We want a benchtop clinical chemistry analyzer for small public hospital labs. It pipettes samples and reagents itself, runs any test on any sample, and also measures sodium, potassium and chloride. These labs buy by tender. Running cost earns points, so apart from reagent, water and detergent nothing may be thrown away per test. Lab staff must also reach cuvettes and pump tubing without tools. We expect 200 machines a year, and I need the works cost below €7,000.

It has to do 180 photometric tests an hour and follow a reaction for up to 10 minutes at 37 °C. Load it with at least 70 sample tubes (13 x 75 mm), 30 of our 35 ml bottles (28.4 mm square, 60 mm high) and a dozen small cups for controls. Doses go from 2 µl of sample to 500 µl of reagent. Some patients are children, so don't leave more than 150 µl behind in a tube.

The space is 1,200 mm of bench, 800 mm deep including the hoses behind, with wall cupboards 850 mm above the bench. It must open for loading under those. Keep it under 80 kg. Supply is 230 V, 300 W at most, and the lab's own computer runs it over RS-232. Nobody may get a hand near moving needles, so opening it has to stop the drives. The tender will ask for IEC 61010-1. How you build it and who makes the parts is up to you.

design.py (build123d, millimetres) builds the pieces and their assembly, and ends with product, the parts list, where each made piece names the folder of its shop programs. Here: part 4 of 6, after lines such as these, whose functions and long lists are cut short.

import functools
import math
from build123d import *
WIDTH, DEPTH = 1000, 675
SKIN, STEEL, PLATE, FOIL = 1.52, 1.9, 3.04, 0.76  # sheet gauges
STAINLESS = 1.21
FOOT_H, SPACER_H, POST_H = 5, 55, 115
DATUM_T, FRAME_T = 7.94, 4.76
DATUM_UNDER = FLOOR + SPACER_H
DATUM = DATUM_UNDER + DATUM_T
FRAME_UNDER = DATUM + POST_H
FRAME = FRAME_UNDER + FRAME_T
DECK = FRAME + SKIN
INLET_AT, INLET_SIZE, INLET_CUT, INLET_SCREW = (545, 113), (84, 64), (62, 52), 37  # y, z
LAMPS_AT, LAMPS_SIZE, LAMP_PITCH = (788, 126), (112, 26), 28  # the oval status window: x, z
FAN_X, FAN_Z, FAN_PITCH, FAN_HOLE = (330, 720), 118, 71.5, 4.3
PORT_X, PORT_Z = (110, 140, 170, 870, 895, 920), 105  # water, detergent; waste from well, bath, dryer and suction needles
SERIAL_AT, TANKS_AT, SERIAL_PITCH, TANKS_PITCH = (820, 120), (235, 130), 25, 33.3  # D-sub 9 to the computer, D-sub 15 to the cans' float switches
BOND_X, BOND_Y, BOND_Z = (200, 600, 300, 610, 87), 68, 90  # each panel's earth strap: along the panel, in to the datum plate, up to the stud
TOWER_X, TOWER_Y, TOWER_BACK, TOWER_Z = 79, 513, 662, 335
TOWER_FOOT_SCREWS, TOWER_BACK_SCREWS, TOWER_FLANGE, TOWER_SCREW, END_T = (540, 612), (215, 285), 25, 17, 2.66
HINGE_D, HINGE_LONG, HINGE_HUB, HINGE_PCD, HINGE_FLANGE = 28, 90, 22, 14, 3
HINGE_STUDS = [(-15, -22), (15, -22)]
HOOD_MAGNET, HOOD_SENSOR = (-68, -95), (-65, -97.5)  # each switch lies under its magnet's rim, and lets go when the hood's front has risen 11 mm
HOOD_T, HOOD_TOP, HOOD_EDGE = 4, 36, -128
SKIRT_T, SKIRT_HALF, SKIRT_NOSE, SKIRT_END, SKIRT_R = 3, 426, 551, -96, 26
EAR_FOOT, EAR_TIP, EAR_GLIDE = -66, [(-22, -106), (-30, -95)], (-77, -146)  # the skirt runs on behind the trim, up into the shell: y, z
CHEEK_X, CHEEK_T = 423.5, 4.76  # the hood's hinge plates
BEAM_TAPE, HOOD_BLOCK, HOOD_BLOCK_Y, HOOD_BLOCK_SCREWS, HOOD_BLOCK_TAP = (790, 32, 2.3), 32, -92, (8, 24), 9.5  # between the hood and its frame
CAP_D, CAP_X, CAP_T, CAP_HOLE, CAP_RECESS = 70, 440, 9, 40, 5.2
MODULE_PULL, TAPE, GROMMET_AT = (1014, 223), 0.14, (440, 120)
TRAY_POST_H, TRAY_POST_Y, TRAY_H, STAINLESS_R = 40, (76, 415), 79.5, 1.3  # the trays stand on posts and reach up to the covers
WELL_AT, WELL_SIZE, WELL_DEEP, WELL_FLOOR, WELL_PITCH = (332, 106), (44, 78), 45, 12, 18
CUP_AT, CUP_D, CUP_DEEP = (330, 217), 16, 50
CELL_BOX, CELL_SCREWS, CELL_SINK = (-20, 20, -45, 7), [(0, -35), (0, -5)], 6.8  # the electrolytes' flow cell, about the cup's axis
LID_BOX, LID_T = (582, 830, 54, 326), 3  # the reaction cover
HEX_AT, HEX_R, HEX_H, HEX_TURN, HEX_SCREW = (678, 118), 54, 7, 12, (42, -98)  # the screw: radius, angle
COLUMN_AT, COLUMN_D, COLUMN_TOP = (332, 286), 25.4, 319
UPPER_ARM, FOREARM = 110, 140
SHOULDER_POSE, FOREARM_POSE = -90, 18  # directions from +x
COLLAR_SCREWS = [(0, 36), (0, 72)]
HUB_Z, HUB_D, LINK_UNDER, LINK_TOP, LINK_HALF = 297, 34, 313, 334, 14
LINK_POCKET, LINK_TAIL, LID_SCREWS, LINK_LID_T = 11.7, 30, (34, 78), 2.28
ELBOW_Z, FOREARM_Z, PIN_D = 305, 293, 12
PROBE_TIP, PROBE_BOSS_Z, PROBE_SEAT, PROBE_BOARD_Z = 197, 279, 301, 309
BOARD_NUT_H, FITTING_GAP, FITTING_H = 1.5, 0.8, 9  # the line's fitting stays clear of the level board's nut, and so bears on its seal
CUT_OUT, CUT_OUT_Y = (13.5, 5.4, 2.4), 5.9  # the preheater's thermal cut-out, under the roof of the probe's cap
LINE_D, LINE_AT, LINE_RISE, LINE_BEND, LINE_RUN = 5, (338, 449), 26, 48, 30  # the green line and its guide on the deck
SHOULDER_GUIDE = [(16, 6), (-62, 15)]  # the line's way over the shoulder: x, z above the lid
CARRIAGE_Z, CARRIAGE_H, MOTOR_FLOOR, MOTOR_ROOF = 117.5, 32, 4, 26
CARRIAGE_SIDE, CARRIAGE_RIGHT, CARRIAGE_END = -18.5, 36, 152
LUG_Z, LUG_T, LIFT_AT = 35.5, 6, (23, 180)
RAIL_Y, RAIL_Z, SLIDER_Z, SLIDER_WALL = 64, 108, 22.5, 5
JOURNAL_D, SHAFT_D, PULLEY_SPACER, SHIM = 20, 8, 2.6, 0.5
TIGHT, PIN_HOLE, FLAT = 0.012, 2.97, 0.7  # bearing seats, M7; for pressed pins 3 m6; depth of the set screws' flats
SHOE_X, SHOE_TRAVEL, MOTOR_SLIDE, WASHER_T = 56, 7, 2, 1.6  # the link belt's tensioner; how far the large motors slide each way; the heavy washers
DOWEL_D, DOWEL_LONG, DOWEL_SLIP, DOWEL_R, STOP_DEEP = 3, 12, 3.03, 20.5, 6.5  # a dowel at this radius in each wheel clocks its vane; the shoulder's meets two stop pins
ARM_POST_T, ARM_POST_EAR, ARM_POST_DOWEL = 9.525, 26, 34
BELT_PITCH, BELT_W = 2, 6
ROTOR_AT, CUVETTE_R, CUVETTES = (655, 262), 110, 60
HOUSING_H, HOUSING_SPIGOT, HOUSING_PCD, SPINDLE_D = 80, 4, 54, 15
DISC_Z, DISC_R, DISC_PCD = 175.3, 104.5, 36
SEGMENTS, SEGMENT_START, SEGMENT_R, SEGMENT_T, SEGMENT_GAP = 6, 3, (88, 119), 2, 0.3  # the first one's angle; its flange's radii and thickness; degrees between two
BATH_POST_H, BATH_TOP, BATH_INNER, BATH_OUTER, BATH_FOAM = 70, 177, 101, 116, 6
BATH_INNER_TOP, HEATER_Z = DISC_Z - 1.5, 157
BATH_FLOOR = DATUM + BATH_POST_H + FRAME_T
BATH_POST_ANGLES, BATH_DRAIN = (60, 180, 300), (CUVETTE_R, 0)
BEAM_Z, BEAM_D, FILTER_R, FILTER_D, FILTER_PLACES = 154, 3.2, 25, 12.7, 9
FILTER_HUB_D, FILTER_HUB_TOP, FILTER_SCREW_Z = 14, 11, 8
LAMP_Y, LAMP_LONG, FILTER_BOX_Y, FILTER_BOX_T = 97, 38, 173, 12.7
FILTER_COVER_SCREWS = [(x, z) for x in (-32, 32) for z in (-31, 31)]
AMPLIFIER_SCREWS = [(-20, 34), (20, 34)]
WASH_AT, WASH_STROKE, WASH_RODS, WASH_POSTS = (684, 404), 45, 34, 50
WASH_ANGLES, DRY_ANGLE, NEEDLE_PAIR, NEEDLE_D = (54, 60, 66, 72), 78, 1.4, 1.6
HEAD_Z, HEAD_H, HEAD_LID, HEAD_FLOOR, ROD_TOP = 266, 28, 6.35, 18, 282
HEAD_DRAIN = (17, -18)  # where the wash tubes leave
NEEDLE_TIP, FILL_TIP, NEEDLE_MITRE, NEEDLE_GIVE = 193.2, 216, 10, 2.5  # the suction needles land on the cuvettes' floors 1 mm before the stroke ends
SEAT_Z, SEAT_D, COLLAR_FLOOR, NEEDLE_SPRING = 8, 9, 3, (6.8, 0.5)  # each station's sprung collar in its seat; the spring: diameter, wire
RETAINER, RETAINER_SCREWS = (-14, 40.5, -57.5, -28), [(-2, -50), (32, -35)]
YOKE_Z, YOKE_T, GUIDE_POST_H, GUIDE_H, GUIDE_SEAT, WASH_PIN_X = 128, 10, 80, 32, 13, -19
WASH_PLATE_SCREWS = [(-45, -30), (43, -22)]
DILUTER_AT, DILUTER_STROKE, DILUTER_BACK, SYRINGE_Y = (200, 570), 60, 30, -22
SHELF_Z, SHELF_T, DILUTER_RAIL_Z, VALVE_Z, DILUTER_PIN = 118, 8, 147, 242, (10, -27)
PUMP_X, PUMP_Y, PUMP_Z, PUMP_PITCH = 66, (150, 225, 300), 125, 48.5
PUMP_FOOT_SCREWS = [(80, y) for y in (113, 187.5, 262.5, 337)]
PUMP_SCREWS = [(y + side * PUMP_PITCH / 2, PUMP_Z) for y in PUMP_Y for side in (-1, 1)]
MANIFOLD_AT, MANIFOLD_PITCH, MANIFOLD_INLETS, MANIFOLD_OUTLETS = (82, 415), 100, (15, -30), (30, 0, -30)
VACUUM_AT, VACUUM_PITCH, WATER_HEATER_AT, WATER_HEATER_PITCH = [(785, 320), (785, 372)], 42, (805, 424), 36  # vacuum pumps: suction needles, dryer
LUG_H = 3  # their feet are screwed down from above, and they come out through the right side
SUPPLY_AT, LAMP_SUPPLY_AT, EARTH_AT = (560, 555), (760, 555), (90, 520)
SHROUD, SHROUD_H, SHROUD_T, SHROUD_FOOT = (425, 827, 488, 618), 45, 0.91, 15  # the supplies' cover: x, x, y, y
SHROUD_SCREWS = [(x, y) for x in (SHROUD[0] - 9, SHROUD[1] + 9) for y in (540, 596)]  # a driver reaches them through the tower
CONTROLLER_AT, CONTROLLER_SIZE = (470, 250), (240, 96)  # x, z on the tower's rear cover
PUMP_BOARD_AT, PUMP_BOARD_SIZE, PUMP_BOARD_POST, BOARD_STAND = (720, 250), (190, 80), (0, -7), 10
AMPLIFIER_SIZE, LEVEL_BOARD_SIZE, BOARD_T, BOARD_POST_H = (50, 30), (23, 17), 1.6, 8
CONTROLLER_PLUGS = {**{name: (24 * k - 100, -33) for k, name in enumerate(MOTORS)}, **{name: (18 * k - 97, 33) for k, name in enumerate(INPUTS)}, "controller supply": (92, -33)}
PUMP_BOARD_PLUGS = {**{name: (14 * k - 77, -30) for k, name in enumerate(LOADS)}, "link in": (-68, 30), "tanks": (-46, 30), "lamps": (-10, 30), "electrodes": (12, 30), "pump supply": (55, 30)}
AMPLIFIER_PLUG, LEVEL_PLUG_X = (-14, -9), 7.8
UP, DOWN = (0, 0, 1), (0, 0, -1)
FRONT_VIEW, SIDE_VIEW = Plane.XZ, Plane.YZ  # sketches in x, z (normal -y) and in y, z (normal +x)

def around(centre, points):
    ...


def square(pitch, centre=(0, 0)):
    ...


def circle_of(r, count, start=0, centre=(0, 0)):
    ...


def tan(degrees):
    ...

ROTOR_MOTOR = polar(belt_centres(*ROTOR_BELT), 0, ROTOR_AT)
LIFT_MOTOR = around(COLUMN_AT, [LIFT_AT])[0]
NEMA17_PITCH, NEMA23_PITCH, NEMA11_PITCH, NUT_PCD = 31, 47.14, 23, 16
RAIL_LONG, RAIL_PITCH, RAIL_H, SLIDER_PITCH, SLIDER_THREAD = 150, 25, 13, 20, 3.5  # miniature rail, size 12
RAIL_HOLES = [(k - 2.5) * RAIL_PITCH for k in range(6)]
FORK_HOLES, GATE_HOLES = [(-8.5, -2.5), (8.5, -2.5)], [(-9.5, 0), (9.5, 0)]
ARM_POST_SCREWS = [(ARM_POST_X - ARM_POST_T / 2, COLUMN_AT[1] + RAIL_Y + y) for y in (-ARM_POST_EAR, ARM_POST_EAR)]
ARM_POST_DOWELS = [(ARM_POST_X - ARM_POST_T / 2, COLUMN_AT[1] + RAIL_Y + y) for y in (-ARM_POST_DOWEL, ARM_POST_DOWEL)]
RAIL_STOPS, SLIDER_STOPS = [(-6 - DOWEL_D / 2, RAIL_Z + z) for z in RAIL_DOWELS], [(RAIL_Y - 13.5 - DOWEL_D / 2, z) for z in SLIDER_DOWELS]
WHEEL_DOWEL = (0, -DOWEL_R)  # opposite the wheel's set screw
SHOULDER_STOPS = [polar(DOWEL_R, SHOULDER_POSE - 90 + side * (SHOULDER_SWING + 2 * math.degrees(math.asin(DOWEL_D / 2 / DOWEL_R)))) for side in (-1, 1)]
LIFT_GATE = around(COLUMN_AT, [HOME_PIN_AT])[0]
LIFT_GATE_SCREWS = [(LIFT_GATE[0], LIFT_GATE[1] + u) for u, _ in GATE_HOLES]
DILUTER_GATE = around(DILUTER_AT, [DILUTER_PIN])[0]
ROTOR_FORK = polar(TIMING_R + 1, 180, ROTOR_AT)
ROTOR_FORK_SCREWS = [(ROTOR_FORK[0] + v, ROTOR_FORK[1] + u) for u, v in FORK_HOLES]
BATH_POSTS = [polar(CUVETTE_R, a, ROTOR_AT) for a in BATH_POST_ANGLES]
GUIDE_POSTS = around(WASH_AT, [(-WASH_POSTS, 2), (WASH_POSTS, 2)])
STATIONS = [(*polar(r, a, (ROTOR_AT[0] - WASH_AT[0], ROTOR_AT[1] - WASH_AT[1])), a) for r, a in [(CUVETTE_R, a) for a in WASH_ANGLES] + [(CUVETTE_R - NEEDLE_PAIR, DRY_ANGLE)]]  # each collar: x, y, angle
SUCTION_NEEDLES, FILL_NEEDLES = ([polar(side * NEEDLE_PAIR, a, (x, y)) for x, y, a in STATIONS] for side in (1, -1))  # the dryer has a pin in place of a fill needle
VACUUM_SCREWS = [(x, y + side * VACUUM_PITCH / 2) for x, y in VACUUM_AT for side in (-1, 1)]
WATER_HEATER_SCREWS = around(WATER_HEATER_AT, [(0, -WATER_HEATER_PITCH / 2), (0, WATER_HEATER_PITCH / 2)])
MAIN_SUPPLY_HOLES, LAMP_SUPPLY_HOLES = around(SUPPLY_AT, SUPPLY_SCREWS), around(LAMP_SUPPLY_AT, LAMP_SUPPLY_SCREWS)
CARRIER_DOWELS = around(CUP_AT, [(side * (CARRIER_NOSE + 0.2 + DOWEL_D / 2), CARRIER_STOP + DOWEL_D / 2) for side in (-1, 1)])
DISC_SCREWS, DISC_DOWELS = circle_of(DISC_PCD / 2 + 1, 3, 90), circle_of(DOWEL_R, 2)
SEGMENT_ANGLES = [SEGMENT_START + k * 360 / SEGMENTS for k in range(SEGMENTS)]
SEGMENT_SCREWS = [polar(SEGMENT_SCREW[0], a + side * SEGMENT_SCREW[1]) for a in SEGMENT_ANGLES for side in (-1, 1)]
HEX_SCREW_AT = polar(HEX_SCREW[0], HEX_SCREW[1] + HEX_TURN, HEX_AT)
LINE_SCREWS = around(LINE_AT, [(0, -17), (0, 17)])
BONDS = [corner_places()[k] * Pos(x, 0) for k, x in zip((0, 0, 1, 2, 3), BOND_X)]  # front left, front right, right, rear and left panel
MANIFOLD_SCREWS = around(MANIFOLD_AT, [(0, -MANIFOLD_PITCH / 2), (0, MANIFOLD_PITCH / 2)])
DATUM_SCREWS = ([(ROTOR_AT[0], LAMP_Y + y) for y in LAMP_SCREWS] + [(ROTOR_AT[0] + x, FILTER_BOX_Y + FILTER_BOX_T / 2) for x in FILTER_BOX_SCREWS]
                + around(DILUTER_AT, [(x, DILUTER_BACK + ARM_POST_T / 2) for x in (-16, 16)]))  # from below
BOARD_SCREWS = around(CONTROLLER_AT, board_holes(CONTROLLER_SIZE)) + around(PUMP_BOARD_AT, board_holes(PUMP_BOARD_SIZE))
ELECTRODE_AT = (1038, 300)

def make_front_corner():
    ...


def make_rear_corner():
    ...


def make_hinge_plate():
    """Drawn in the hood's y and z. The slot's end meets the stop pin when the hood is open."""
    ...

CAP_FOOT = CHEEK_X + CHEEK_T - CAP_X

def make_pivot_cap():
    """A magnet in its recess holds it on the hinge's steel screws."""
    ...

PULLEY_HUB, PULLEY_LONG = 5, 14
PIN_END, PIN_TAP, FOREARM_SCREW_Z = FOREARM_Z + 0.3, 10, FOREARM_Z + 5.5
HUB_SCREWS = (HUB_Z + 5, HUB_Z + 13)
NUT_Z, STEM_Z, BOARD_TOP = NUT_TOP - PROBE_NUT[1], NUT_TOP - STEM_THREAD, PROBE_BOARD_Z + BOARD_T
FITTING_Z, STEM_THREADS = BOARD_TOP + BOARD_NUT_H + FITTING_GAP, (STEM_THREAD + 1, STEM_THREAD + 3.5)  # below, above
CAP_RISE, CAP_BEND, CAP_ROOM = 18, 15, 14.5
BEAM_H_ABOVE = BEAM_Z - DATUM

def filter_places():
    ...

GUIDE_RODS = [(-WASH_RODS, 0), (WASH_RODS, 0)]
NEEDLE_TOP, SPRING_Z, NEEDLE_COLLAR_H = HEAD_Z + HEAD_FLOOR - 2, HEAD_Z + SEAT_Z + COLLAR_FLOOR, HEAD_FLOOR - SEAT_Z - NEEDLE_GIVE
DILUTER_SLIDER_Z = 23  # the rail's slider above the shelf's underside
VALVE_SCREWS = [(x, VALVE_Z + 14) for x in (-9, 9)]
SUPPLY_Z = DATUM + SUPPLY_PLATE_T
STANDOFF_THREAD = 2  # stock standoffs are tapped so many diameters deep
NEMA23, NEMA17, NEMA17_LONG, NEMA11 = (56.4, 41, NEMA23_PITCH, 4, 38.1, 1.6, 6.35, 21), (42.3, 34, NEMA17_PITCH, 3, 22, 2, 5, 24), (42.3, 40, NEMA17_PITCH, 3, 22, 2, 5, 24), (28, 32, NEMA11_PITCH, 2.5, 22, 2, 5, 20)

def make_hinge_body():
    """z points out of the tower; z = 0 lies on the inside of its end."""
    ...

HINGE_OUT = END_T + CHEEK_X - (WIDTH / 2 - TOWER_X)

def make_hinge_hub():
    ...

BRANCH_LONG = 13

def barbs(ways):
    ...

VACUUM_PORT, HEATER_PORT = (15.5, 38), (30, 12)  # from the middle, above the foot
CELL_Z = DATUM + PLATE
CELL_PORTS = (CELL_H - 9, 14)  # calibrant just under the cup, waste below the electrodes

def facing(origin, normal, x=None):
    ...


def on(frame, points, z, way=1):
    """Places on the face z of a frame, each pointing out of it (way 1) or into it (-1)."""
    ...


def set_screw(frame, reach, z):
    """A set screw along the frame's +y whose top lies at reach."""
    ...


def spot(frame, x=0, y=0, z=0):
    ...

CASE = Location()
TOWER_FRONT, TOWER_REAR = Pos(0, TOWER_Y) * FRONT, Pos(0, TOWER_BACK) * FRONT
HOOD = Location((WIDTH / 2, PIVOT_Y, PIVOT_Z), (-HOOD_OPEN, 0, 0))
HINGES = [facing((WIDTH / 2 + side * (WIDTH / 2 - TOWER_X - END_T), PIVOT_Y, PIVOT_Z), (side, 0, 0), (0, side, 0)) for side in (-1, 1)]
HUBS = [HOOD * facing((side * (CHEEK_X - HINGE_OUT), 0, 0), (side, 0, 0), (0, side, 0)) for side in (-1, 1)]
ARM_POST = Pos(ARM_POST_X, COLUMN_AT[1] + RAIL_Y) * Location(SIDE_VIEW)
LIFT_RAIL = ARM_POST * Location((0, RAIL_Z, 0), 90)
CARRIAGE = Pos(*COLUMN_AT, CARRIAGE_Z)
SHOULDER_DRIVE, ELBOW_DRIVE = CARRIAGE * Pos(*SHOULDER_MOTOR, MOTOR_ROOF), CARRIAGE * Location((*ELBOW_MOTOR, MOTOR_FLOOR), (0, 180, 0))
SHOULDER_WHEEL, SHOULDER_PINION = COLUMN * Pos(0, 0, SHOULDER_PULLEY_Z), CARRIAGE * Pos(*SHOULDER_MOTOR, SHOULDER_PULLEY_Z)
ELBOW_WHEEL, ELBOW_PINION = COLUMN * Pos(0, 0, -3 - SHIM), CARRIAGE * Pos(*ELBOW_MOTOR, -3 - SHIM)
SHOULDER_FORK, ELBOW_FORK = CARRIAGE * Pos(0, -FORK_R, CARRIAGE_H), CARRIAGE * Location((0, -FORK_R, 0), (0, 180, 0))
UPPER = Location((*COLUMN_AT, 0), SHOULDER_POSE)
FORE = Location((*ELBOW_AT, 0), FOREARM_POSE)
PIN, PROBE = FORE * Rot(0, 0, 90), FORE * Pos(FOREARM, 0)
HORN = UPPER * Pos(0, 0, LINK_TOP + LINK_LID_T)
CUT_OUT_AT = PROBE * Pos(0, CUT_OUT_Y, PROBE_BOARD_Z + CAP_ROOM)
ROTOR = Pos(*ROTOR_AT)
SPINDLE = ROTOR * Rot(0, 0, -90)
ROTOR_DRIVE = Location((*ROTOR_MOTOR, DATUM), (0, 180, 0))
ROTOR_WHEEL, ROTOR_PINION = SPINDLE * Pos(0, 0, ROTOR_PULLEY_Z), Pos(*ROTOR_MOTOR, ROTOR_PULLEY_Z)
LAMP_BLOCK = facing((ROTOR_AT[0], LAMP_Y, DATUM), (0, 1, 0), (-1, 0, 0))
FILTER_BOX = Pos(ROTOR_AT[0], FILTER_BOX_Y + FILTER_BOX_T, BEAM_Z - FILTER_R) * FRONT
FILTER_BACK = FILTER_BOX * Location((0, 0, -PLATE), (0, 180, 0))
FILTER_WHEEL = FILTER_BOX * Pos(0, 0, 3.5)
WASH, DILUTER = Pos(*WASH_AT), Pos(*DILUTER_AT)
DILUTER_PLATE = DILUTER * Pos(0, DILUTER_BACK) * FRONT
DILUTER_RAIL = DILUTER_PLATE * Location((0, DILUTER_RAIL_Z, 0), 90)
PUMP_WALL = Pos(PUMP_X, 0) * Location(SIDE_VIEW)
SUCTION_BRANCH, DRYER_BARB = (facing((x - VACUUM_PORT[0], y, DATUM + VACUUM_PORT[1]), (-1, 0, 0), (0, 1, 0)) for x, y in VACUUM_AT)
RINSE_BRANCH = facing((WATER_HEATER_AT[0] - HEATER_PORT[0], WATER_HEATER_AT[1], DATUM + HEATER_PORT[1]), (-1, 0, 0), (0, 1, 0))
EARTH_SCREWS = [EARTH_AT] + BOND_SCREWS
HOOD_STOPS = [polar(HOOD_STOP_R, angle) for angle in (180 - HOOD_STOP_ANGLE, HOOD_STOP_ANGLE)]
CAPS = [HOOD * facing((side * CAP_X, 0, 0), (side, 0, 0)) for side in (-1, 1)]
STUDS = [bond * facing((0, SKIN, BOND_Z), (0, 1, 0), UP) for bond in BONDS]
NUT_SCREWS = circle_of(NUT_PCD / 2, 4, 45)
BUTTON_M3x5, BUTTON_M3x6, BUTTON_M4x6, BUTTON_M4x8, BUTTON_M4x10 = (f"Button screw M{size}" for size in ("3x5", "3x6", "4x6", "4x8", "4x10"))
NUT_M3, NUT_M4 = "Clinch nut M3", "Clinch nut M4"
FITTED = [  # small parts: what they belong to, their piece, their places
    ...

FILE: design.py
    ("board standoffs", "Board standoff", on(TOWER_REAR, BOARD_SCREWS, 0)),
    ("board screws", BUTTON_M3x6, on(TOWER_REAR, BOARD_SCREWS, BOARD_STAND + BOARD_T)),
    *[(f"hinge studs {k}", "Hinge stud", on(hinge, HINGE_STUDS, END_T, -1)) for k, hinge in enumerate(HINGES)],
    *[(f"hinge nuts {k}", "Lock nut", on(hinge, HINGE_STUDS, -HINGE_FLANGE, -1)) for k, hinge in enumerate(HINGES)],
    *[(f"hub screws {k}", "Steel screw M4x12", on(hub, circle_of(HINGE_PCD / 2, 3, 90), HINGE_OUT + CHEEK_T)) for k, hub in enumerate(HUBS)],
    *[(f"stop nut {k}", "Stop nut", on(hinge, [HOOD_STOPS[k]], 0, -1)) for k, hinge in enumerate(HINGES)],
    *[(f"hood stop {k}", "Cap screw M8x16", on(hinge, [HOOD_STOPS[k]], -6.8, -1)) for k, hinge in enumerate(HINGES)],
    *[(f"cap magnet {k}", "Cap magnet", on(cap, [(0, 0)], CAP_FOOT + CAP_RECESS, -1)) for k, cap in enumerate(CAPS)],
    *[row for k, side in enumerate((-1, 1)) for row in (
        (f"hood block {k}", "Hood block", [HOOD * Location((side * (CHEEK_X + CHEEK_T), HOOD_BLOCK_Y, HOOD_EDGE), 90 - 90 * side)]),
        (f"block screws {k}", "Painted screw M4x12", [HOOD * facing((side * CHEEK_X, HOOD_BLOCK_Y, HOOD_EDGE + z), (-side, 0, 0)) for z in HOOD_BLOCK_SCREWS]),
        (f"glide {k}", "Skirt glide", [HOOD * facing((side * (SKIRT_HALF - SKIRT_T), *EAR_GLIDE), (-side, 0, 0))]),
        (f"hood magnet {k}", "Hood magnet", [HOOD * facing((side * CHEEK_X, *HOOD_MAGNET), (side, 0, 0))]),
        (f"hood switch {k}", "Hood switch", [HINGES[k] * Location((side * HOOD_SENSOR[0], HOOD_SENSOR[1], 0), (180, 0, 0))]))],
    ("lamp cap screw", "Button screw M3x10", on(CASE, [HEX_SCREW_AT], FRAME + LID_T + HEX_H)),
    ("post dowels", "Dowel pin", on(CASE, ARM_POST_DOWELS, DATUM - DOWEL_LONG / 2)),
    ("carrier dowels", "Dowel pin", on(CASE, CARRIER_DOWELS, DATUM - DATUM_T)),
    ("disc dowels", "Dowel pin", on(ROTOR, DISC_DOWELS, DISC_Z - 8)),
    ("rail dowels", "Dowel pin", on(ARM_POST, RAIL_STOPS, -ARM_POST_T)),
    ("slider dowels", "Dowel pin", on(CARRIAGE * Location(SIDE_VIEW), SLIDER_STOPS, CARRIAGE_SIDE + SLIDER_WALL - DOWEL_LONG)),
    ("shoulder stops", "Dowel pin", on(CARRIAGE, SHOULDER_STOPS, CARRIAGE_H - STOP_DEEP)),
    ("shoulder dowel", "Dowel pin", on(SHOULDER_WHEEL, [WHEEL_DOWEL], -1)),
    ("elbow dowel", "Dowel pin", on(ELBOW_WHEEL, [WHEEL_DOWEL], -PULLEY_LONG)),
    ("rotor dowel", "Dowel pin", on(ROTOR_WHEEL, [WHEEL_DOWEL], -PULLEY_LONG)),
    ("lift rail screws", "Cap screw M3x10", on(LIFT_RAIL, [(x, 0) for x in RAIL_HOLES], 3.5)),
    ("slider screws", "Cap screw M3x8", on(CARRIAGE * Location(SIDE_VIEW), square(SLIDER_PITCH, (RAIL_Y, SLIDER_Z)), CARRIAGE_SIDE + SLIDER_WALL)),
    ("arm post screws", "Cap screw M4x20", on(CASE, ARM_POST_SCREWS, DATUM + 12)),
    ("shoulder motor screws", "Cap screw M4x10", on(SHOULDER_DRIVE, square(NEMA23_PITCH), CARRIAGE_H - MOTOR_ROOF)),
    ("elbow motor screws", "Cap screw M3x8", on(ELBOW_DRIVE, square(NEMA17_PITCH), MOTOR_FLOOR)),
    ("shoulder fork screws", "Cap screw M3x6", on(SHOULDER_FORK, FORK_HOLES, 2.5)),
    ("elbow fork screws", "Cap screw M3x6", on(ELBOW_FORK, FORK_HOLES, 2.5)),
    ("screw motor screws", "Cap screw M3x12", on(CASE, [p for at in (LIFT_MOTOR, WASH_AT, DILUTER_AT) for p in square(NEMA17_PITCH, at)], DATUM)),
    ("lift nut screws", "Cap screw M3x10", on(CARRIAGE, around(LIFT_AT, NUT_SCREWS), LUG_Z + LUG_T)),
    ("lift gate screws", "Cap screw M3x6", on(CASE, LIFT_GATE_SCREWS, FRAME_UNDER - 2.5, -1)),
    ("shoulder wheel screw", "Set screw M3x5", set_screw(SHOULDER_WHEEL, JOURNAL_D / 2 - FLAT + 5, PULLEY_HUB / 2)),
    ("shoulder pinion screw", "Set screw M3x5", set_screw(SHOULDER_PINION, NEMA23[6] / 2 + 4.5, PULLEY_HUB / 2)),
    ("elbow wheel screw", "Set screw M3x5", set_screw(ELBOW_WHEEL, SHAFT_D / 2 - FLAT + 5, -PULLEY_HUB / 2)),
    ("elbow pinion screw", "Set screw M3x5", set_screw(ELBOW_PINION, NEMA17[6] / 2 + 4.5, -PULLEY_HUB / 2)),
    ("shaft pulley screw", "Set screw M3x5", set_screw(UPPER, SHAFT_D / 2 - FLAT + 5, COLUMN_TOP + SHIM + PULLEY_HUB / 2)),
    ("pin pulley screw", "Set screw M3x5", set_screw(PIN, PIN_D / 2 - FLAT + 5, COLUMN_TOP + SHIM + PULLEY_HUB / 2)),
    ("rotor wheel screw", "Set screw M3x5", set_screw(ROTOR_WHEEL, SPINDLE_D / 2 - FLAT + 5, -PULLEY_HUB / 2)),
    ("rotor pinion screw", "Set screw M3x5", set_screw(ROTOR_PINION, NEMA23[6] / 2 + 4.5, -PULLEY_HUB / 2)),
    ("arm hub screws", "Set screw M4x5", [p for z in HUB_SCREWS for p in set_screw(UPPER, COLUMN_D / 2 - FLAT + 5, z)]),
    ("shoe screw", "Cap screw M3x8", on(UPPER, [(SHOE_X, 0)], COLUMN_TOP + 3)),
    ("forearm screw", "Set screw M4x8", set_screw(PIN, 4.99 - FLAT + 8, FOREARM_SCREW_Z)),
    ("forearm washer", "Large washer", on(FORE, [(0, 0)], FOREARM_Z, -1)),
    ("pin screw", BUTTON_M4x8, on(FORE, [(0, 0)], FOREARM_Z - WASHER_T, -1)),
    ("collar screws", "Cap screw M4x20", on(CASE, around(COLUMN_AT, COLLAR_SCREWS), DECK + 14)),
    ("arm lid screws", "Black screw M3x8", on(UPPER, [(LID_SCREWS[1], 0)], LINK_TOP + LINK_LID_T) + on(UPPER, [(LID_SCREWS[0], 0), (-22, 0)], LINK_TOP + LINK_LID_T + 2)),
    ("deck guide screws", "Black screw M3x8", on(CASE, LINE_SCREWS, DECK + 3)),
    ("housing screws", "Cap screw M4x16", on(ROTOR, circle_of(HOUSING_PCD / 2, 3, 90), DATUM + 8)),
    ("rotor motor washers", "Large washer", on(ROTOR_DRIVE, square(NEMA23_PITCH), DATUM_T)),

    ("rotor motor screws", "Cap screw M4x14", on(ROTOR_DRIVE, square(NEMA23_PITCH), DATUM_T + WASHER_T)),
    ("rotor fork screws", "Cap screw M3x6", on(CASE, ROTOR_FORK_SCREWS, DATUM_UNDER - 2.5, -1)),
    ("rotor hub screw", "Set screw M4x6", set_screw(SPINDLE, SPINDLE_D / 2 - FLAT + 6, DATUM + HOUSING_H + 10)),
    ("disc screws", BUTTON_M4x10, on(ROTOR, DISC_SCREWS, DISC_Z + PLATE)),
    ("disc nuts", NUT_M3, on(ROTOR, SEGMENT_SCREWS, DISC_Z, -1)),
    ("segments", "Cuvette segment", [ROTOR * Location((0, 0, DISC_Z + PLATE), angle) for angle in SEGMENT_ANGLES]),
    ("segment screws", "Segment thumb screw", on(ROTOR, SEGMENT_SCREWS, DISC_Z + PLATE + SEGMENT_T)),
    ("bath posts", "Bath post", on(CASE, BATH_POSTS, DATUM)),
    ("bath screws", "Countersunk screw M4x12", on(CASE, BATH_POSTS, BATH_FLOOR)),
    ("under screws", "Cap screw M4x16", on(CASE, DATUM_SCREWS, DATUM_UNDER, -1)),
    ("lamp screw", "Set screw M3x5", set_screw(LAMP_BLOCK, BEAM_H_ABOVE + 6.97 + 5, 5)),
    ("filters", "Filter", on(FILTER_BOX, filter_places(), 5)),
    ("filter wheel screw", "Set screw M3x5", set_screw(FILTER_WHEEL, NEMA11[6] / 2 + 4.5, FILTER_SCREW_Z)),
    ("filter motor screws", "Cap screw M2.5x5", on(FILTER_BOX, square(NEMA11_PITCH), 0)),
    ("filter cover screws", "Cap screw M3x10", on(FILTER_BACK, FILTER_COVER_SCREWS, 0)),
    ("amplifier posts", "Board post", on(FILTER_BACK, AMPLIFIER_SCREWS, 0)),
    ("amplifier screws", BUTTON_M3x6, on(FILTER_BACK, AMPLIFIER_SCREWS, BOARD_POST_H + BOARD_T)),
    ("wash nut screws", "Cap screw M3x14", on(WASH, NUT_SCREWS, YOKE_Z + YOKE_T)),
    ("guide rods", "Guide rod", on(WASH, GUIDE_RODS, YOKE_Z)),
    ("guide posts", "Guide post", on(CASE, GUIDE_POSTS, DATUM)),
    ("guide screws", "Cap screw M4x20", on(CASE, GUIDE_POSTS, DATUM + GUIDE_POST_H + GUIDE_SEAT)),
    ("wash gate screws", "Cap screw M3x10", on(WASH, [(WASH_PIN_X, u) for u, _ in GATE_HOLES], DATUM + GUIDE_POST_H - 2.5, -1)),
    ("wash plate screws", "Black screw M3x8", on(WASH, WASH_PLATE_SCREWS, DECK + LID_T)),
    *[row for k, (x, y, angle) in enumerate(STATIONS) for row in (
        (f"suction {k}", "Suction needle", on(WASH, [SUCTION_NEEDLES[k]], NEEDLE_TIP)),
        (f"fill {k}", "Fill needle", on(WASH, [FILL_NEEDLES[k]], FILL_TIP)) if angle != DRY_ANGLE else (f"fill {k}", "Dryer pin", on(WASH, [FILL_NEEDLES[k]], SPRING_Z, -1)),
        (f"collar {k}", "Needle collar", [WASH * Location((x, y, HEAD_Z + SEAT_Z), angle)]),
        ("needle springs", "Needle spring", on(WASH, [(x, y)], SPRING_Z)))],
    ("retainer screws", "Button screw M3x8", on(WASH, RETAINER_SCREWS, HEAD_Z + HEAD_FLOOR + STAINLESS)),
    ("vacuum pumps", "Vacuum pump", on(CASE, VACUUM_AT, DATUM)),
    ("unit screws", "Cap screw M3x10", on(CASE, VACUUM_SCREWS + WATER_HEATER_SCREWS, DATUM + LUG_H)),
    ("diluter rail screws", "Cap screw M3x10", on(DILUTER_RAIL, [(x, 0) for x in RAIL_HOLES], 3.5)),
    ("diluter slider screws", "Cap screw M3x8", on(DILUTER_PLATE, square(SLIDER_PITCH, (0, SHELF_Z + DILUTER_SLIDER_Z)), RAIL_H + 5)),
    ("diluter nut screws", "Cap screw M3x12", on(DILUTER, NUT_SCREWS, SHELF_Z + SHELF_T)),
    ("diluter gate screws", "Cap screw M3x6", on(CASE, around(DILUTER_GATE, GATE_HOLES), DATUM + 2.5)),
    ("valve screws", "Cap screw M3x16", on(DILUTER_PLATE, VALVE_SCREWS, -ARM_POST_T, -1)),
    ("pumps", "Drain pump", on(PUMP_WALL, [(PUMP_Y[0], PUMP_Z)], 0)),
    ("pumps", "Wash pump", on(PUMP_WALL, [(y, PUMP_Z) for y in PUMP_Y[1:]], 0)),
    ("pump screws", "Cap screw M3x6", on(PUMP_WALL, PUMP_SCREWS, -2, -1)),
    ("pump nuts", NUT_M3, on(PUMP_WALL, PUMP_SCREWS, STEEL)),
    ("pump foot screws", BUTTON_M4x8, on(CASE, PUMP_FOOT_SCREWS, DATUM + STEEL)),
    ("manifold screws", "Cap screw M4x12", on(CASE, MANIFOLD_SCREWS, DATUM + 6)),
    ("supply screws", BUTTON_M4x6, on(CASE, MAIN_SUPPLY_HOLES, DATUM, -1)),
    ("supply screws", "Button screw M3x4", on(CASE, LAMP_SUPPLY_HOLES, DATUM, -1)),
    ("supply cover screws", BUTTON_M4x10, on(CASE, SHROUD_SCREWS, SUPPLY_Z + SHROUD_T)),
    ("lower earth washers", "Toothed washer", on(CASE, EARTH_SCREWS, DATUM)),
    ("earth terminals", "Earth terminal", [Location((*EARTH_AT, DATUM + 0.5), 180)] + [bond * Location((0, BOND_Y, DATUM + 0.5), -90) for bond in BONDS]),
    ("upper earth washers", "Toothed washer", on(CASE, EARTH_SCREWS, DATUM + 1.3)),
    ("earth screws", BUTTON_M4x8, on(CASE, EARTH_SCREWS, DATUM + 1.8)),
    *[row for k, stud in enumerate(STUDS) for row in ((f"stud {k}", "Earth stud", [stud]), (f"stud terminal {k}", "Earth terminal", [stud * Pos(0, 0, 1)]), (f"stud nut {k}", "Lock nut", [stud * Pos(0, 0, 1.8)]))],
]


def places(piece):
    return [place for _, name, spots in FITTED if name == piece for place in spots]


def of(*groups):
    """The names of the copies that belong to these groups."""
    names, count = [], {}
    for group, piece, spots in FITTED:
        for _ in spots:
            count[piece] = count.get(piece, 0) + 1
            if group in groups:
                names.append(f"{piece}-{count[piece]}")
    return names


# ================================================================ words for the product
STANDOFFS = {"Spacer": (5, 10, SPACER_H, 0), "Deck post": (4, 10, POST_H, 7), "Tray post": (4, 8, TRAY_POST_H, 7),
             "Bath post": (4, 8, BATH_POST_H, 7), "Guide post": (4, 8, GUIDE_POST_H, 7), "Board post": (3, 5.5, BOARD_POST_H, 3), "Jack post": (3, 5, 5, 5)}  # thread, across flats, length, stud
PITCH = {2.5: 0.45, 3: 0.5, 4: 0.7, 5: 0.8, 6.35: 0.907, 8: 2, 10: 1.5}
SCREW_STANDARDS = {"Button": "ISO7380", "Painted": "ISO7380", "Black": "ISO7380", "Steel": "ISO7380", "Cap": "ISO4762", "Countersunk": "ISO10642", "Set": "ISO4026"}
WHITE, BLACK, BLACK_PLASTIC, TEAL = "#f1efe9 paint", "#17181a paint", "#141416 plastic", "#0b7187 paint"
DC01, AL, AL_SHEET, INOX, POM = "steel DC01", "aluminium 6061-T6", "aluminium 5052-H32", "stainless steel 304", "acetal (POM)"
XP, XM, YP, YM = (1, 0, 0), (-1, 0, 0), (0, 1, 0), (0, -1, 0)


def thread(d, start, end, male=False):
    return {"male": male, "d": d, "pitch": PITCH[d], "from": list(start), "to": list(end)}


def tapped(d, points, z0, z1):
    return [thread(d, (*p, z0), (*p, z1)) for p in points]


def made(material, finish, *names):
    return {name: {"folder": name.lower().replace(" ", "_"), "material": material, "finish": finish} for name in names}


def bought(what, material, finish, grams=None, threads=None, **more):
    return {"bought": what, "material": material, "finish": finish, **({"grams": grams} if grams else {}), **({"threads": threads} if threads else {}), **more}


def screw_motor(name, frame, lead, long, grams):
    what = f"lead screw stepper motor 17 x {frame[1]}, Tr8 x {lead}, {long} long, 1 A, nut tapped M3"
    return {f"{name} motor": bought(what, "laminated steel", BLACK, grams, tapped(3, square(NEMA17_PITCH), 0, -4.5)),
            f"{name} screw": bought(what, INOX, "rolled steel", round(0.34 * (long + frame[1])), [thread(8, (0, 0, 3), (0, 0, long), True)]),
            f"{name} nut": bought(what, "brass", "brass", 14, [thread(8, (0, 0, -3.5), (0, 0, 11.5))] + tapped(3, NUT_SCREWS, 0, -3.5))}


def pulley(teeth, bore, hub, way=1, more=""):
    return bought(f"flanged toothed pulley for 2 x 6 belt, {teeth} teeth, bore {bore}, hub {hub}{more}", "aluminium 6061", "aluminium", None, [thread(3, (0, bore / 2, way * PULLEY_HUB / 2), (0, hub / 2, way * PULLEY_HUB / 2))])


def belt(teeth):
    return bought(f"timing belt round-tooth 2 mm, 6 wide, endless, {teeth * BELT_PITCH} long, {teeth} teeth", "rubber", "black rubber", round(teeth * 0.015, 1), flexible=True)


def standoff(name, material):
    d, _, long, stud = STANDOFFS[name]
    return bought(f"hexagon standoff M{d} x {long}, {f'male-female, stud {stud} long' if stud else 'female-female'}", material, "white plastic" if material == "PA6" else "nickel", None,
                  [thread(d, (0, 0, long), (0, 0, long - min(long - 1.5, STANDOFF_THREAD * d))), thread(d, (0, 0, 0), (0, 0, -stud if stud else STANDOFF_THREAD * d), bool(stud))])


def screw(name):
    kind, _, size = name.split()
    finish = {"Painted": WHITE, "Black": "black steel", "Steel": "zinc steel"}.get(kind, "stainless steel")
    return {"bought": f"{SCREW_STANDARDS[kind]} {size}", "material": "bolt steel 23MnB4" if kind == "Steel" else INOX, "finish": finish}


def one(*names):
    return [name if name[0] == "@" or name[-1].isdigit() and "-" in name[-4:] else f"{name}-1" for name in names]


def put(names, way=UP, travel=40, **more):
    return {"put": one(names) if isinstance(names, str) else one(*names), "from": list(way), "travel": travel, **more}


def led(names, *path):
    return {"put": one(names) if isinstance(names, str) else one(*names), "path": [list(move) for move in path]}


def group(name, first, *steps):
    return {"group": name, "steps": [{"put": one(first) if isinstance(first, str) else one(*first)}, *steps]}


def panel_fittings(k):
    """A panel's stud with its strap."""
    return [put(of(f"{part} {k}"), way_of(STUDS[k], 0, 0, 1), 10) for part in ("stud", "stud terminal", "stud nut")]


def rings(name, k):
    return [f"{name} bearing inner-{k}", f"{name} bearing outer-{k}"]


def fitted_belt(name):
    return {"put": one(name), "in_place": "wound"}


def way_of(frame, x, y, z):
    return [round(b - a, 4) for a, b in zip(spot(frame), spot(frame, x, y, z))]


def joint(name, kind, on, moves, at, axis=UP, **more):
    return {"name": name, "type": kind, "on": on, "moves": moves, "at": list(at), "axis": list(axis), **more}


def reach(x, y, bend=1):
    """Shoulder and elbow values that bring the probe over x, y."""
    r, heading = math.dist((x, y), COLUMN_AT), math.degrees(math.atan2(y - COLUMN_AT[1], x - COLUMN_AT[0]))
    elbow = bend * math.degrees(math.acos((r * r - UPPER_ARM**2 - FOREARM**2) / (2 * UPPER_ARM * FOREARM)))
    shoulder = heading - math.degrees(math.atan2(FOREARM * math.sin(math.radians(elbow)), UPPER_ARM + FOREARM * math.cos(math.radians(elbow))))
    return {"shoulder": round((shoulder - SHOULDER_POSE + 180) % 360 - 180, 1), "elbow": round(elbow - FOREARM_POSE + SHOULDER_POSE, 1)}


def lead(d, colour, *corners):
    """A cable by its corners, each (x, y, z) on the case or (body, x, y, z); the corners are rounded to four diameters."""
    bodies, at = [p[0] if len(p) > 3 else "case" for p in corners], [Vector(*p[-3:]) for p in corners]
    legs = [b - a for a, b in zip(at, at[1:])]
    through = [(bodies[0], at[0], legs[0])]
    for k, (back, on) in enumerate(zip(legs, legs[1:]), 1):
        setback = min(max(4 * d * tan(back.get_angle(on) / 2), 2 * d), back.length * (0.95 if k == 1 else 0.48), on.length * (0.95 if k == len(legs) - 1 else 0.48))
        through += [(bodies[k], at[k] - back.normalized() * setback, back), (bodies[k], at[k] + on.normalized() * setback, on)]
    return line(d, colour, *through, (bodies[-1], at[-1], legs[-1]))


def pair(d, *corners):
    """A red and a black wire side by side, between two ends that face them squarely."""
    def beside(k, side):
        way = Vector(*corners[1 if k == 0 else -2]) - Vector(*corners[k]) if k in (0, len(corners) - 1) else Vector()
        return [v + (0 if abs(w) > 1 else side * 0.4 * d) for v, w in zip(corners[k], way)]
    return [lead(d, colour, *[beside(k, side) for k in range(len(corners))]) for colour, side in ((RED, 1), (BLACK_PLASTIC, -1))]


def line(d, colour, *through):
    return {"d": d, "finish": colour, "through": [[body, [round(v, 2) for v in at], [round(v, 3) for v in Vector(*way).normalized()]] for body, at, way in through]}


def core(d, colour, sheath, *corners):
    """A wire that runs through a sheathed cable, and on from its end by these corners."""
    return {"d": d, "finish": colour, "through": sheath["through"] + lead(d, colour, sheath["through"][-1][1], *corners)["through"][1:]}


def plug(name, lane, level=None):
    """A cable's first corners: out of its plug on a board, forward to y = lane, and down to z = level."""
    x, z = around(CONTROLLER_AT, [CONTROLLER_PLUGS[name]])[0] if name in CONTROLLER_PLUGS else around(PUMP_BOARD_AT, [PUMP_BOARD_PLUGS[name]])[0]
    return [(x, TOWER_BACK - BOARD_STAND - BOARD_T - 1, z), (x, lane, z)] + ([(x, lane, level)] if level else [])


def riding(body, *corners):
    return [(body, *p) for p in corners]


HOOD_UP, ARM_SIDE, PIN_SIDE = way_of(HOOD, 0, 0, 1), way_of(UPPER, 0, 1, 0), way_of(PIN, 0, 1, 0)
HOOD_DOWN = [-v for v in HOOD_UP]

GREY, RED, CLEAR, GREEN, EARTH = "#6d7074 plastic", "#b02a20 plastic", "clear", "#0c7a43 plastic", "#8fae2b plastic"
HORN_WAY = way_of(HORN, SHOULDER_GUIDE[1][0] - SHOULDER_GUIDE[0][0], 0, SHOULDER_GUIDE[1][1] - SHOULDER_GUIDE[0][1])
CAP_TOP, VALVE_PORT_Z, VALVE_Y = PROBE_BOARD_Z + CAP_RISE + CAP_BEND, VALVE_Z + 14, DILUTER_AT[1] + SYRINGE_Y
DRAIN_X, DRAIN_Y = around(WASH_AT, [HEAD_DRAIN])[0]
PUMP_PORT_X, PUMP_PORT_Z, MANIFOLD_Z, TERMINAL_Z = PUMP_X - 12, PUMP_Z + 28, DATUM + 13, SUPPLY_Z + 20
MAIN_TERMINALS, LAMP_TERMINALS = SUPPLY_AT[0] - 99, LAMP_SUPPLY_AT[0] - 30.5

# The green line holds the probe's PTFE tube and, from under the deck on, the leads of the level board and the preheater.
# The preheater is a winding with a thermistor round the last 900 mm of the 1.6 x 0.8 tube, which hold a dose of reagent, inside the line. Its last turns are wound on a thermal cut-out in the probe's cap, which
# is wired in series and opens at 60 C whatever the pump board does. The winding itself isn't drawn
# Two free bows, each as (place, direction) from the horn's foot, give the shoulder and the lift, and the elbow, their slack.
LOWER_BOW = [((48, 38, -30), UP), ((60, 22, 4), (0.2, -0.8, 0.5)), ((40, 0, 9), (-1, 0, -0.1))]
UPPER_BOW = [((-80, -18, 16), YM), ((-61, -36, 16), (1, -0.05, 0)), ((35, -42, 16), XP), ((104, -30, 15), (1, 0.55, 0))]  # 380 mm to the cap; the straight elbow takes 350
OVER_THE_ARM = [
    ("case", (325, 520, 158), YM), ("case", (325, 482, 154), YM), ("case", (*LINE_AT, 180), UP), ("case", (*LINE_AT, DECK + LINE_RISE), UP),
    ("case", (LINE_AT[0], LINE_AT[1] - LINE_BEND, DECK + LINE_RISE + LINE_BEND), YM), ("case", (LINE_AT[0], LINE_AT[1] - LINE_BEND - LINE_RUN, DECK + LINE_RISE + LINE_BEND), YM),
    *[("upper arm", spot(HORN, *at), way_of(HORN, *way)) for at, way in LOWER_BOW], *[("upper arm", spot(HORN, x, 0, z), HORN_WAY) for x, z in SHOULDER_GUIDE],
    *[("upper arm", spot(HORN, *at), way_of(HORN, *way)) for at, way in UPPER_BOW],
    ("probe", spot(PROBE, -CAP_BEND - 8, 0, CAP_TOP), way_of(PROBE, 1, 0, 0)), ("probe", spot(PROBE, -CAP_BEND, 0, CAP_TOP), way_of(PROBE, 1, 0, 0)), ("probe", spot(PROBE, z=CAP_TOP - CAP_BEND), DOWN)]
PROBE_LINE = line(LINE_D, GREEN, ("case", (DILUTER_AT[0] + 21, VALVE_Y, VALVE_PORT_Z), XP), ("case", (255, VALVE_Y, 222), DOWN), ("case", (290, VALVE_Y + 4, 165), XP),
                  *OVER_THE_ARM, ("probe", spot(PROBE, z=FITTING_Z + FITTING_H), DOWN))
LEVEL_PLUG, PREHEATER_PLUG = plug("level", 600)[0], plug("preheater", 600)[0]
LEVEL_LEAD = line(1.5, BLACK_PLASTIC, ("case", LEVEL_PLUG, YM), ("case", (LEVEL_PLUG[0], 570, 240), DOWN), ("case", (420, 560, 165), XM), ("case", (355, 550, 160), XM),
                  *OVER_THE_ARM, ("probe", spot(PROBE, 3.5, 0, FITTING_Z + FITTING_H + 0.8), way_of(PROBE, 1, 0, -0.3)), ("probe", spot(PROBE, LEVEL_PLUG_X, 0, BOARD_TOP + 3), DOWN))
PREHEATER_LEAD = line(1.8, GREY, ("case", PREHEATER_PLUG, YM), ("case", (PREHEATER_PLUG[0] - 40, 590, 205), XM), ("case", (420, 563, 168), XM), ("case", (355, 553, 162), XM), *OVER_THE_ARM)
CUT_OUT_LEADS = [line(0.6, RED, OVER_THE_ARM[-1], ("probe", spot(PROBE, -4, 0, FITTING_Z + FITTING_H + 0.6), way_of(PROBE, -1, 0, -0.1)), ("probe", spot(CUT_OUT_AT, -CUT_OUT[0] / 2 - 2.8, y - 2.5, -CUT_OUT[2] / 2), way_of(PROBE, 0, 1, 0)),
                      ("probe", spot(CUT_OUT_AT, -CUT_OUT[0] / 2, y, -CUT_OUT[2] / 2), way_of(PROBE, 1, 0, 0))) for y in (-1.3, 1.3)]
BROWN, BLUE = "#5a3a22 plastic", "#2455a4 plastic"
# The mains cable is sheathed from the inlet's boot to under the supplies' cover, and is tied high along the rear: above every hose, and 35 mm behind the leads that move.
MAINS_CABLE = lead(7, GREY, (42, INLET_AT[0], INLET_AT[1] + 1.5), (95, INLET_AT[0], INLET_AT[1] + 1.5), (95, 637, 176), (440, 637, 176), (440, 637, 103), (440, 545, 103))
POWER_LEADS = [
    MAINS_CABLE, *[core(2.5, colour, MAINS_CABLE, (440, y, 103), (MAIN_TERMINALS, y, 103), (MAIN_TERMINALS, y, TERMINAL_Z)) for colour, y in ((BROWN, 510), (BLUE, 520), (EARTH, 530))],
    *[lead(2.5, colour, (MAIN_TERMINALS + 4, 515 + y, TERMINAL_Z), (MAIN_TERMINALS + 4, 515 + y, 108), (LAMP_TERMINALS, 543 + y, 108), (LAMP_TERMINALS, 543 + y, TERMINAL_Z)) for colour, y in ((BROWN, -5), (BLUE, 5))],
    lead(2.5, EARTH, (42, INLET_AT[0], INLET_AT[1] - 3.5), (76, INLET_AT[0], INLET_AT[1] - 3.5), (56, EARTH_AT[1], DATUM + 16), (56, EARTH_AT[1], DATUM + 2.5), (EARTH_AT[0] - 16, EARTH_AT[1], DATUM + 2.5)),
    *[lead(2.5, EARTH, *[spot(bond, 0, y, z) for y, z in ((SKIN + 3, BOND_Z + 16), (SKIN + 3, 135), (28, 135), (28, DATUM + 2.5), (BOND_Y - 16, DATUM + 2.5))]) for bond in BONDS],
    *[lead(5, RED, *plug(name, lane, 152), (x, 634, 152), (x, 634, 107), (MAIN_TERMINALS, lane, 107), (MAIN_TERMINALS, lane, TERMINAL_Z)) for name, lane, x in (("controller supply", 590, 475), ("pump supply", 575, 495))],
    *pair(2, (LAMP_TERMINALS, 568, TERMINAL_Z), (LAMP_TERMINALS, 568, 106), (LAMP_TERMINALS, 632, 106), (850, 632, 106), (850, 68, 120), (ROTOR_AT[0], 68, BEAM_Z), (ROTOR_AT[0], LAMP_Y - 6, BEAM_Z)),
]
MOTOR_LEADS = [
    lead(4, GREY, *plug("diluter", 610, 165), (320, 562, 100), (320, 562, 32), (245, DILUTER_AT[1], 32), (DILUTER_AT[0] + 22.5, DILUTER_AT[1], 32)),
    lead(4, GREY, *plug("lift", 610, 160), (LIFT_MOTOR[0], 560, 100), (LIFT_MOTOR[0], 560, 26), (LIFT_MOTOR[0], LIFT_MOTOR[1] + 22.5, 26)),
    lead(4, GREY, *plug("shoulder", 596, 122), (295, 596, 122), (295, 560, 122), *riding("carriage", (295, 455, 160), (295, 407.5, 160), (295, 407.5, 106.5), (308.6, 407.5, 106.5))),
    lead(4, GREY, *plug("elbow", 596, 128), (302, 596, 128), (302, 560, 128), *riding("carriage", (302, 455, 162), (302, 395, 162), (324, 393, 154), (345, 393, 152.5), (345, 373, 151.5))),
    lead(4, GREY, *plug("filter", 610, 134), (480, 490, 134), (750, 490, 134), (750, 217, BEAM_Z - FILTER_R), (ROTOR_AT[0] + 15.5, 217, BEAM_Z - FILTER_R)),
    lead(4, GREY, *plug("wash", 610, 140), (500, 496, 140), (765, 470, 140), (765, 470, 32), (745, WASH_AT[1], 32), (WASH_AT[0] + 22.5, WASH_AT[1], 32)),
    lead(4, GREY, *plug("rotor", 610, 128), (520, 502, 128), (858, 502, 128), (858, ROTOR_MOTOR[1], 107), (ROTOR_MOTOR[0] + 29.7, ROTOR_MOTOR[1], 107)),
]
SENSOR_LEADS = [
    *[lead(2.5, BLACK_PLASTIC, *plug(name, 615), (spot(switch, z=70)[0], 615, 283), *[spot(switch, z=z) for z in (70, 20)]) for name, switch in zip(("hood left", "hood right"), places("Hood switch"))],
    lead(3, GREY, *plug("tanks", 570, 150), (TANKS_AT[0], 610, 150), (TANKS_AT[0], 630, TANKS_AT[1]), (TANKS_AT[0], DEPTH - SKIN - 12, TANKS_AT[1])),
    lead(2, BLACK_PLASTIC, *plug("diluter home", 580, 80), (380, 525, 80), (DILUTER_GATE[0], 525, 76), (DILUTER_GATE[0], DILUTER_GATE[1] - 3, 76)),
    lead(2, BLACK_PLASTIC, *plug("lift home", 580, 180), (371, 500, 180), (371, LIFT_GATE[1], 181), (LIFT_GATE[0] + 3, LIFT_GATE[1], 181)),
    lead(2, BLACK_PLASTIC, *plug("shoulder home", 584, 134), (372, 584, 134), (372, 560, 134), *riding("carriage", (370, 455, 156), (370, 420, 156), (370, 380, 142), (368, 236, 142), (345, 236, 153), (335.5, 243, 154))),
    lead(2, BLACK_PLASTIC, *plug("elbow home", 580, 124), (374, 580, 124), (374, 556, 124), *riding("carriage", (370, 455, 153), (370, 420, 153), (370, 380, 134), (368, 232, 134), (340, 230, 113), (335.5, 243, 113))),
    lead(2, BLACK_PLASTIC, *plug("rotor home", 560, 160), (565, 500, 160), (565, 440, 120), (565, 440, 55), (565, ROTOR_FORK[1], 55), (ROTOR_FORK[0] - 6, ROTOR_FORK[1], 55)),
    lead(2, BLACK_PLASTIC, *plug("wash home", 560, 166), (WASH_AT[0] + WASH_PIN_X, 500, 166), (WASH_AT[0] + WASH_PIN_X, 440, 144), (WASH_AT[0] + WASH_PIN_X, WASH_AT[1] + 6.3, 144)),
    lead(3, BLACK_PLASTIC, *plug("photometer", 555, 172), (600, 510, 172), (600, 420, 122), (690, 330, 122), (700, 220, 122), (700, 220, 151), (ROTOR_AT[0] - AMPLIFIER_PLUG[0], 220, 151), (ROTOR_AT[0] - AMPLIFIER_PLUG[0], 199.5, 151)),
    lead(3, GREY, *plug("serial", 610, 170), (SERIAL_AT[0], 634, 170), (SERIAL_AT[0], 634, SERIAL_AT[1]), (SERIAL_AT[0], DEPTH - SKIN - 12, SERIAL_AT[1])),
    lead(4, GREY, *plug("link", 620), *plug("link in", 620)[::-1]),
]

LOAD_LEADS = [
    *[wire for k, y in enumerate(PUMP_Y) for wire in pair(1.5, *plug(f"pump {k + 1}", 538 + 3 * k, 179), (250, 538 + 3 * k, 179), (215, 505 + 3 * k, 179), (96 + 5 * k, 505 + 3 * k, 179), (96 + 5 * k, y, 179), (96 + 5 * k, y, PUMP_Z + 14))],
    lead(4, GREY, *plug("manifold", 536, 156), (640, 516, 156), (MANIFOLD_AT[0], 516, 156), (MANIFOLD_AT[0], MANIFOLD_AT[1] + 30, 156), (MANIFOLD_AT[0], MANIFOLD_AT[1] + 30, DATUM + 56)),
    *pair(1.5, *plug("valve", 566), (640, 540, 225), (260, 575, VALVE_PORT_Z), (DILUTER_AT[0] + 12.5, 575, VALVE_PORT_Z)),
    lead(4, GREY, *plug("heater", 550, 150), (610, 470, 150), (610, 400, 130), (ROTOR_AT[0], 330, 130), (ROTOR_AT[0], 330, HEATER_Z + 7), (ROTOR_AT[0], ROTOR_AT[1] + BATH_INNER - 8, HEATER_Z + 7)),
    lead(4, GREY, *plug("water heater", 560, 140), (*WATER_HEATER_AT, 140), (*WATER_HEATER_AT, DATUM + 2 * HEATER_PORT[1] + 6)),
    *[wire for k, (x, y) in enumerate(VACUUM_AT) for wire in pair(1.2, *plug(f"vacuum {k + 1}", 545, 146), (862, 500, 146), (862, y, DATUM + 16), (x + VACUUM_PORT[0] + 40, y, DATUM + 16))],
    *[wire for k, x in enumerate(FAN_X) for wire in pair(1.2, *plug(f"fan {k + 1}", 610 - 8 * k, 168), (x + 25, 620, 168), (x + 25, 620, FAN_Z + 36), (x + 25, DEPTH - SKIN - 25, FAN_Z + 36))],
    *[wire for k in (-1, 0, 1) for wire in pair(1, *plug("lamps", 556 + 2 * k, 160), (840 + 2 * k, 556 + 2 * k, 160), (840 + 2 * k, 36 + 2 * k, LAMPS_AT[1]), (LAMPS_AT[0] - k * LAMP_PITCH, 36 + 2 * k, LAMPS_AT[1]), (LAMPS_AT[0] - k * LAMP_PITCH, 13, LAMPS_AT[1]))],
    lead(4, GREY, *plug("electrodes", 590, 145), (880, 590, 145), (900, GROMMET_AT[0] + 2, GROMMET_AT[1]), (ELECTRODE_AT[0], GROMMET_AT[0] + 2, GROMMET_AT[1]), (ELECTRODE_AT[0], ELECTRODE_AT[1] + 89.5, GROMMET_AT[1])),
]
WELL_DRAIN, BATH_DRAIN_AT = (WELL_AT[0], WELL_AT[1] - WELL_PITCH), around(ROTOR_AT, [BATH_DRAIN])[0]
TUBE_D, BUNDLE = 2.3, around((DRAIN_X, DRAIN_Y), circle_of(3.3, 8) + [(0, 0)])  # soft tube 1.3 x 2.3, stretched over the needles; the nine pass the head's drain side by side


def needle_tube(station, needle, lane, *corners):
    """From a needle across the wash head and down; it hangs slack under the head by the stroke."""
    at, over = around(WASH_AT, [needle])[0], HEAD_Z + HEAD_H - 3
    return lead(TUBE_D, CLEAR, (f"needles {station + 1}", *at, NEEDLE_TOP), *riding("wash head", (*at, over), (*BUNDLE[lane], over), (*BUNDLE[lane], 185)), (*BUNDLE[lane], 88), *corners)


def onto(branch, barb, by_way):
    return by_way, spot(branch, *barb, BRANCH_LONG + 15), spot(branch, *barb, BRANCH_LONG)


def to_pump(y, side):
    return (PUMP_PORT_X, y + 9 * side, 172), (PUMP_PORT_X, y + 9 * side, PUMP_PORT_Z)


def to_port(k):
    return (PORT_X[k], 630, PORT_Z), (PORT_X[k], DEPTH - 20, PORT_Z)


def at_manifold(y, x):
    return (MANIFOLD_AT[0] + x, MANIFOLD_AT[1] + y, MANIFOLD_Z)


TUBING = [
    # Water and detergent to the manifold, and on to the diluter, the rinse pump and the detergent pump
    *[lead(4, CLEAR, *to_port(k)[::-1], (126 + 8 * k, 560, MANIFOLD_Z), at_manifold(y, 44 + 8 * k), at_manifold(y, 20)) for k, y in enumerate(MANIFOLD_INLETS)],
    lead(3, CLEAR, at_manifold(MANIFOLD_OUTLETS[0], -20), at_manifold(MANIFOLD_OUTLETS[0], -40), (42, 445, 145), (150, 490, 145), (150, VALVE_Y, 145), (150, VALVE_Y, VALVE_PORT_Z), (DILUTER_AT[0] - 21, VALVE_Y, VALVE_PORT_Z)),
    lead(4, CLEAR, at_manifold(MANIFOLD_OUTLETS[1], -20), at_manifold(MANIFOLD_OUTLETS[1], -48), (34, 415, 170), *to_pump(PUMP_Y[2], 1)),
    lead(4, CLEAR, at_manifold(MANIFOLD_OUTLETS[2], -20), at_manifold(MANIFOLD_OUTLETS[2], -56), (26, 385, 168), (26, 270, 168), *to_pump(PUMP_Y[1], 1)),
    # The first station fills with detergent; the next three rinse with water at 38 C, which also brings the cuvettes to the bath's warmth
    needle_tube(0, FILL_NEEDLES[0], 4, (600, 380, 88), (600, 440, 130), (570, 481, 174), (85, 481, 174), (85, PUMP_Y[1], 174), *to_pump(PUMP_Y[1], -1)),
    lead(4, CLEAR, *to_pump(PUMP_Y[2], -1)[::-1], (80, PUMP_Y[2] + 10, 174), (80, 485, 174), (570, 485, 174), (866, 485, 150), (866, WATER_HEATER_AT[1], DATUM + HEATER_PORT[1]),
         (WATER_HEATER_AT[0] + HEATER_PORT[0] + 10, WATER_HEATER_AT[1], DATUM + HEATER_PORT[1])),
    *[needle_tube(k, FILL_NEEDLES[k], k, *onto(RINSE_BRANCH, barb, (747, 387, 88))) for k, barb in enumerate(barbs(3), 1)],
    # One vacuum pump empties the four stations, the other draws air past the drying tip; each blows into the waste can
    *[needle_tube(k, SUCTION_NEEDLES[k], 5 + k, *onto(SUCTION_BRANCH, barb, (738, 372, 88))) for k, barb in enumerate(barbs(4))],
    needle_tube(4, SUCTION_NEEDLES[4], 0, *onto(DRYER_BARB, (0, 0), (728, 382, 88))),
    *[lead(4, CLEAR, (x + VACUUM_PORT[0] + 10, y, DATUM + VACUUM_PORT[1]), (PORT_X[k], y, DATUM + VACUUM_PORT[1]), *to_port(k)) for (x, y), k in zip(VACUUM_AT, (5, 4))],
    # The probe's well to the drain pump, and on to waste; the bath's overflow falls to a port of its own
    lead(4, CLEAR, (*WELL_DRAIN, DECK - WELL_DEEP - 14), (*WELL_DRAIN, 90), (100, WELL_DRAIN[1], 90), (100, WELL_DRAIN[1], 172), *to_pump(PUMP_Y[0], -1)),
    lead(4, CLEAR, *to_pump(PUMP_Y[0], 1)[::-1], (108, PUMP_Y[0] + 25, 170), (108, 460, 170), (144, 500, 95), (144, 595, 95), *to_port(2)),
    lead(4, CLEAR, (*BATH_DRAIN_AT, BATH_FLOOR - FRAME_T - 14), (*BATH_DRAIN_AT, 113.2), (PORT_X[3], BATH_DRAIN_AT[1], 113), *to_port(3)),
    # Calibrant, waste and the electrodes' cable between the flow cell and the electrolyte module; no sample that is still to be measured goes this way
    *[lead(d, colour, (CUP_AT[0] + x, CUP_AT[1] + CELL_BOX[2] - proud, CELL_Z + z), (CUP_AT[0] + x, 150, CELL_Z + z), (365, 150, 94), (930, 150, 94), (930, GROMMET_AT[0] + v, GROMMET_AT[1] + w),
           (1009, GROMMET_AT[0] + v, GROMMET_AT[1] + w), (1007, ELECTRODE_AT[1] + y, GROMMET_AT[1]), (ELECTRODE_AT[0] - half, ELECTRODE_AT[1] + y, GROMMET_AT[1]))
      for d, colour, x, proud, z, v, w, y, half in ((2, CLEAR, -8, 6, CELL_PORTS[0], -2, 2.5, 10, 19), (2, CLEAR, -8, 6, CELL_PORTS[1], -2, -2.5, -35, 19), (2, GREY, 8, 0, 36, -3, 0, -80, 25))],
]
CLINCHED = {"plinth nuts": "Plinth", "inlet nuts": "Side panel left", "module nuts": "Module case", "hatch nuts": "Tower shell", "tower nuts 0": "Tower end left", "tower nuts 1": "Tower end right",
            "hinge studs 0": "Tower end left", "hinge studs 1": "Tower end right", "board standoffs": "Tower cover", "pump nuts": "Pump bracket",
            "door pins": "Plinth", "knob studs": "Sample cover", "disc nuts": "Rotor disc"}
DOWELLED = {"post dowels": "Datum plate", "rail dowels": "Arm post", "slider dowels": "Arm carriage", "shoulder stops": "Arm carriage", "shoulder dowel": "Shoulder wheel", "elbow dowel": "Elbow wheel", "rotor dowel": "Rotor wheel",
            "carrier dowels": "Datum plate", "disc dowels": "Rotor hub"}
PANELS = ("Front panel left", "Front panel right", "Side panel right", "Rear panel", "Side panel left")
LEADS = {"Lift": 4, "Wash": 8, "Diluter": 2}  # without current, only the lift screw's friction and its motor's detent keep the arm from sinking


if __name__ == "__main__":
    front_corner = make_front_corner()
    rear_corner = make_rear_corner()
    hinge_body = make_hinge_body()
    hinge_hub = make_hinge_hub()
    hinge_plate = make_hinge_plate()
    pivot_cap = make_pivot_cap()
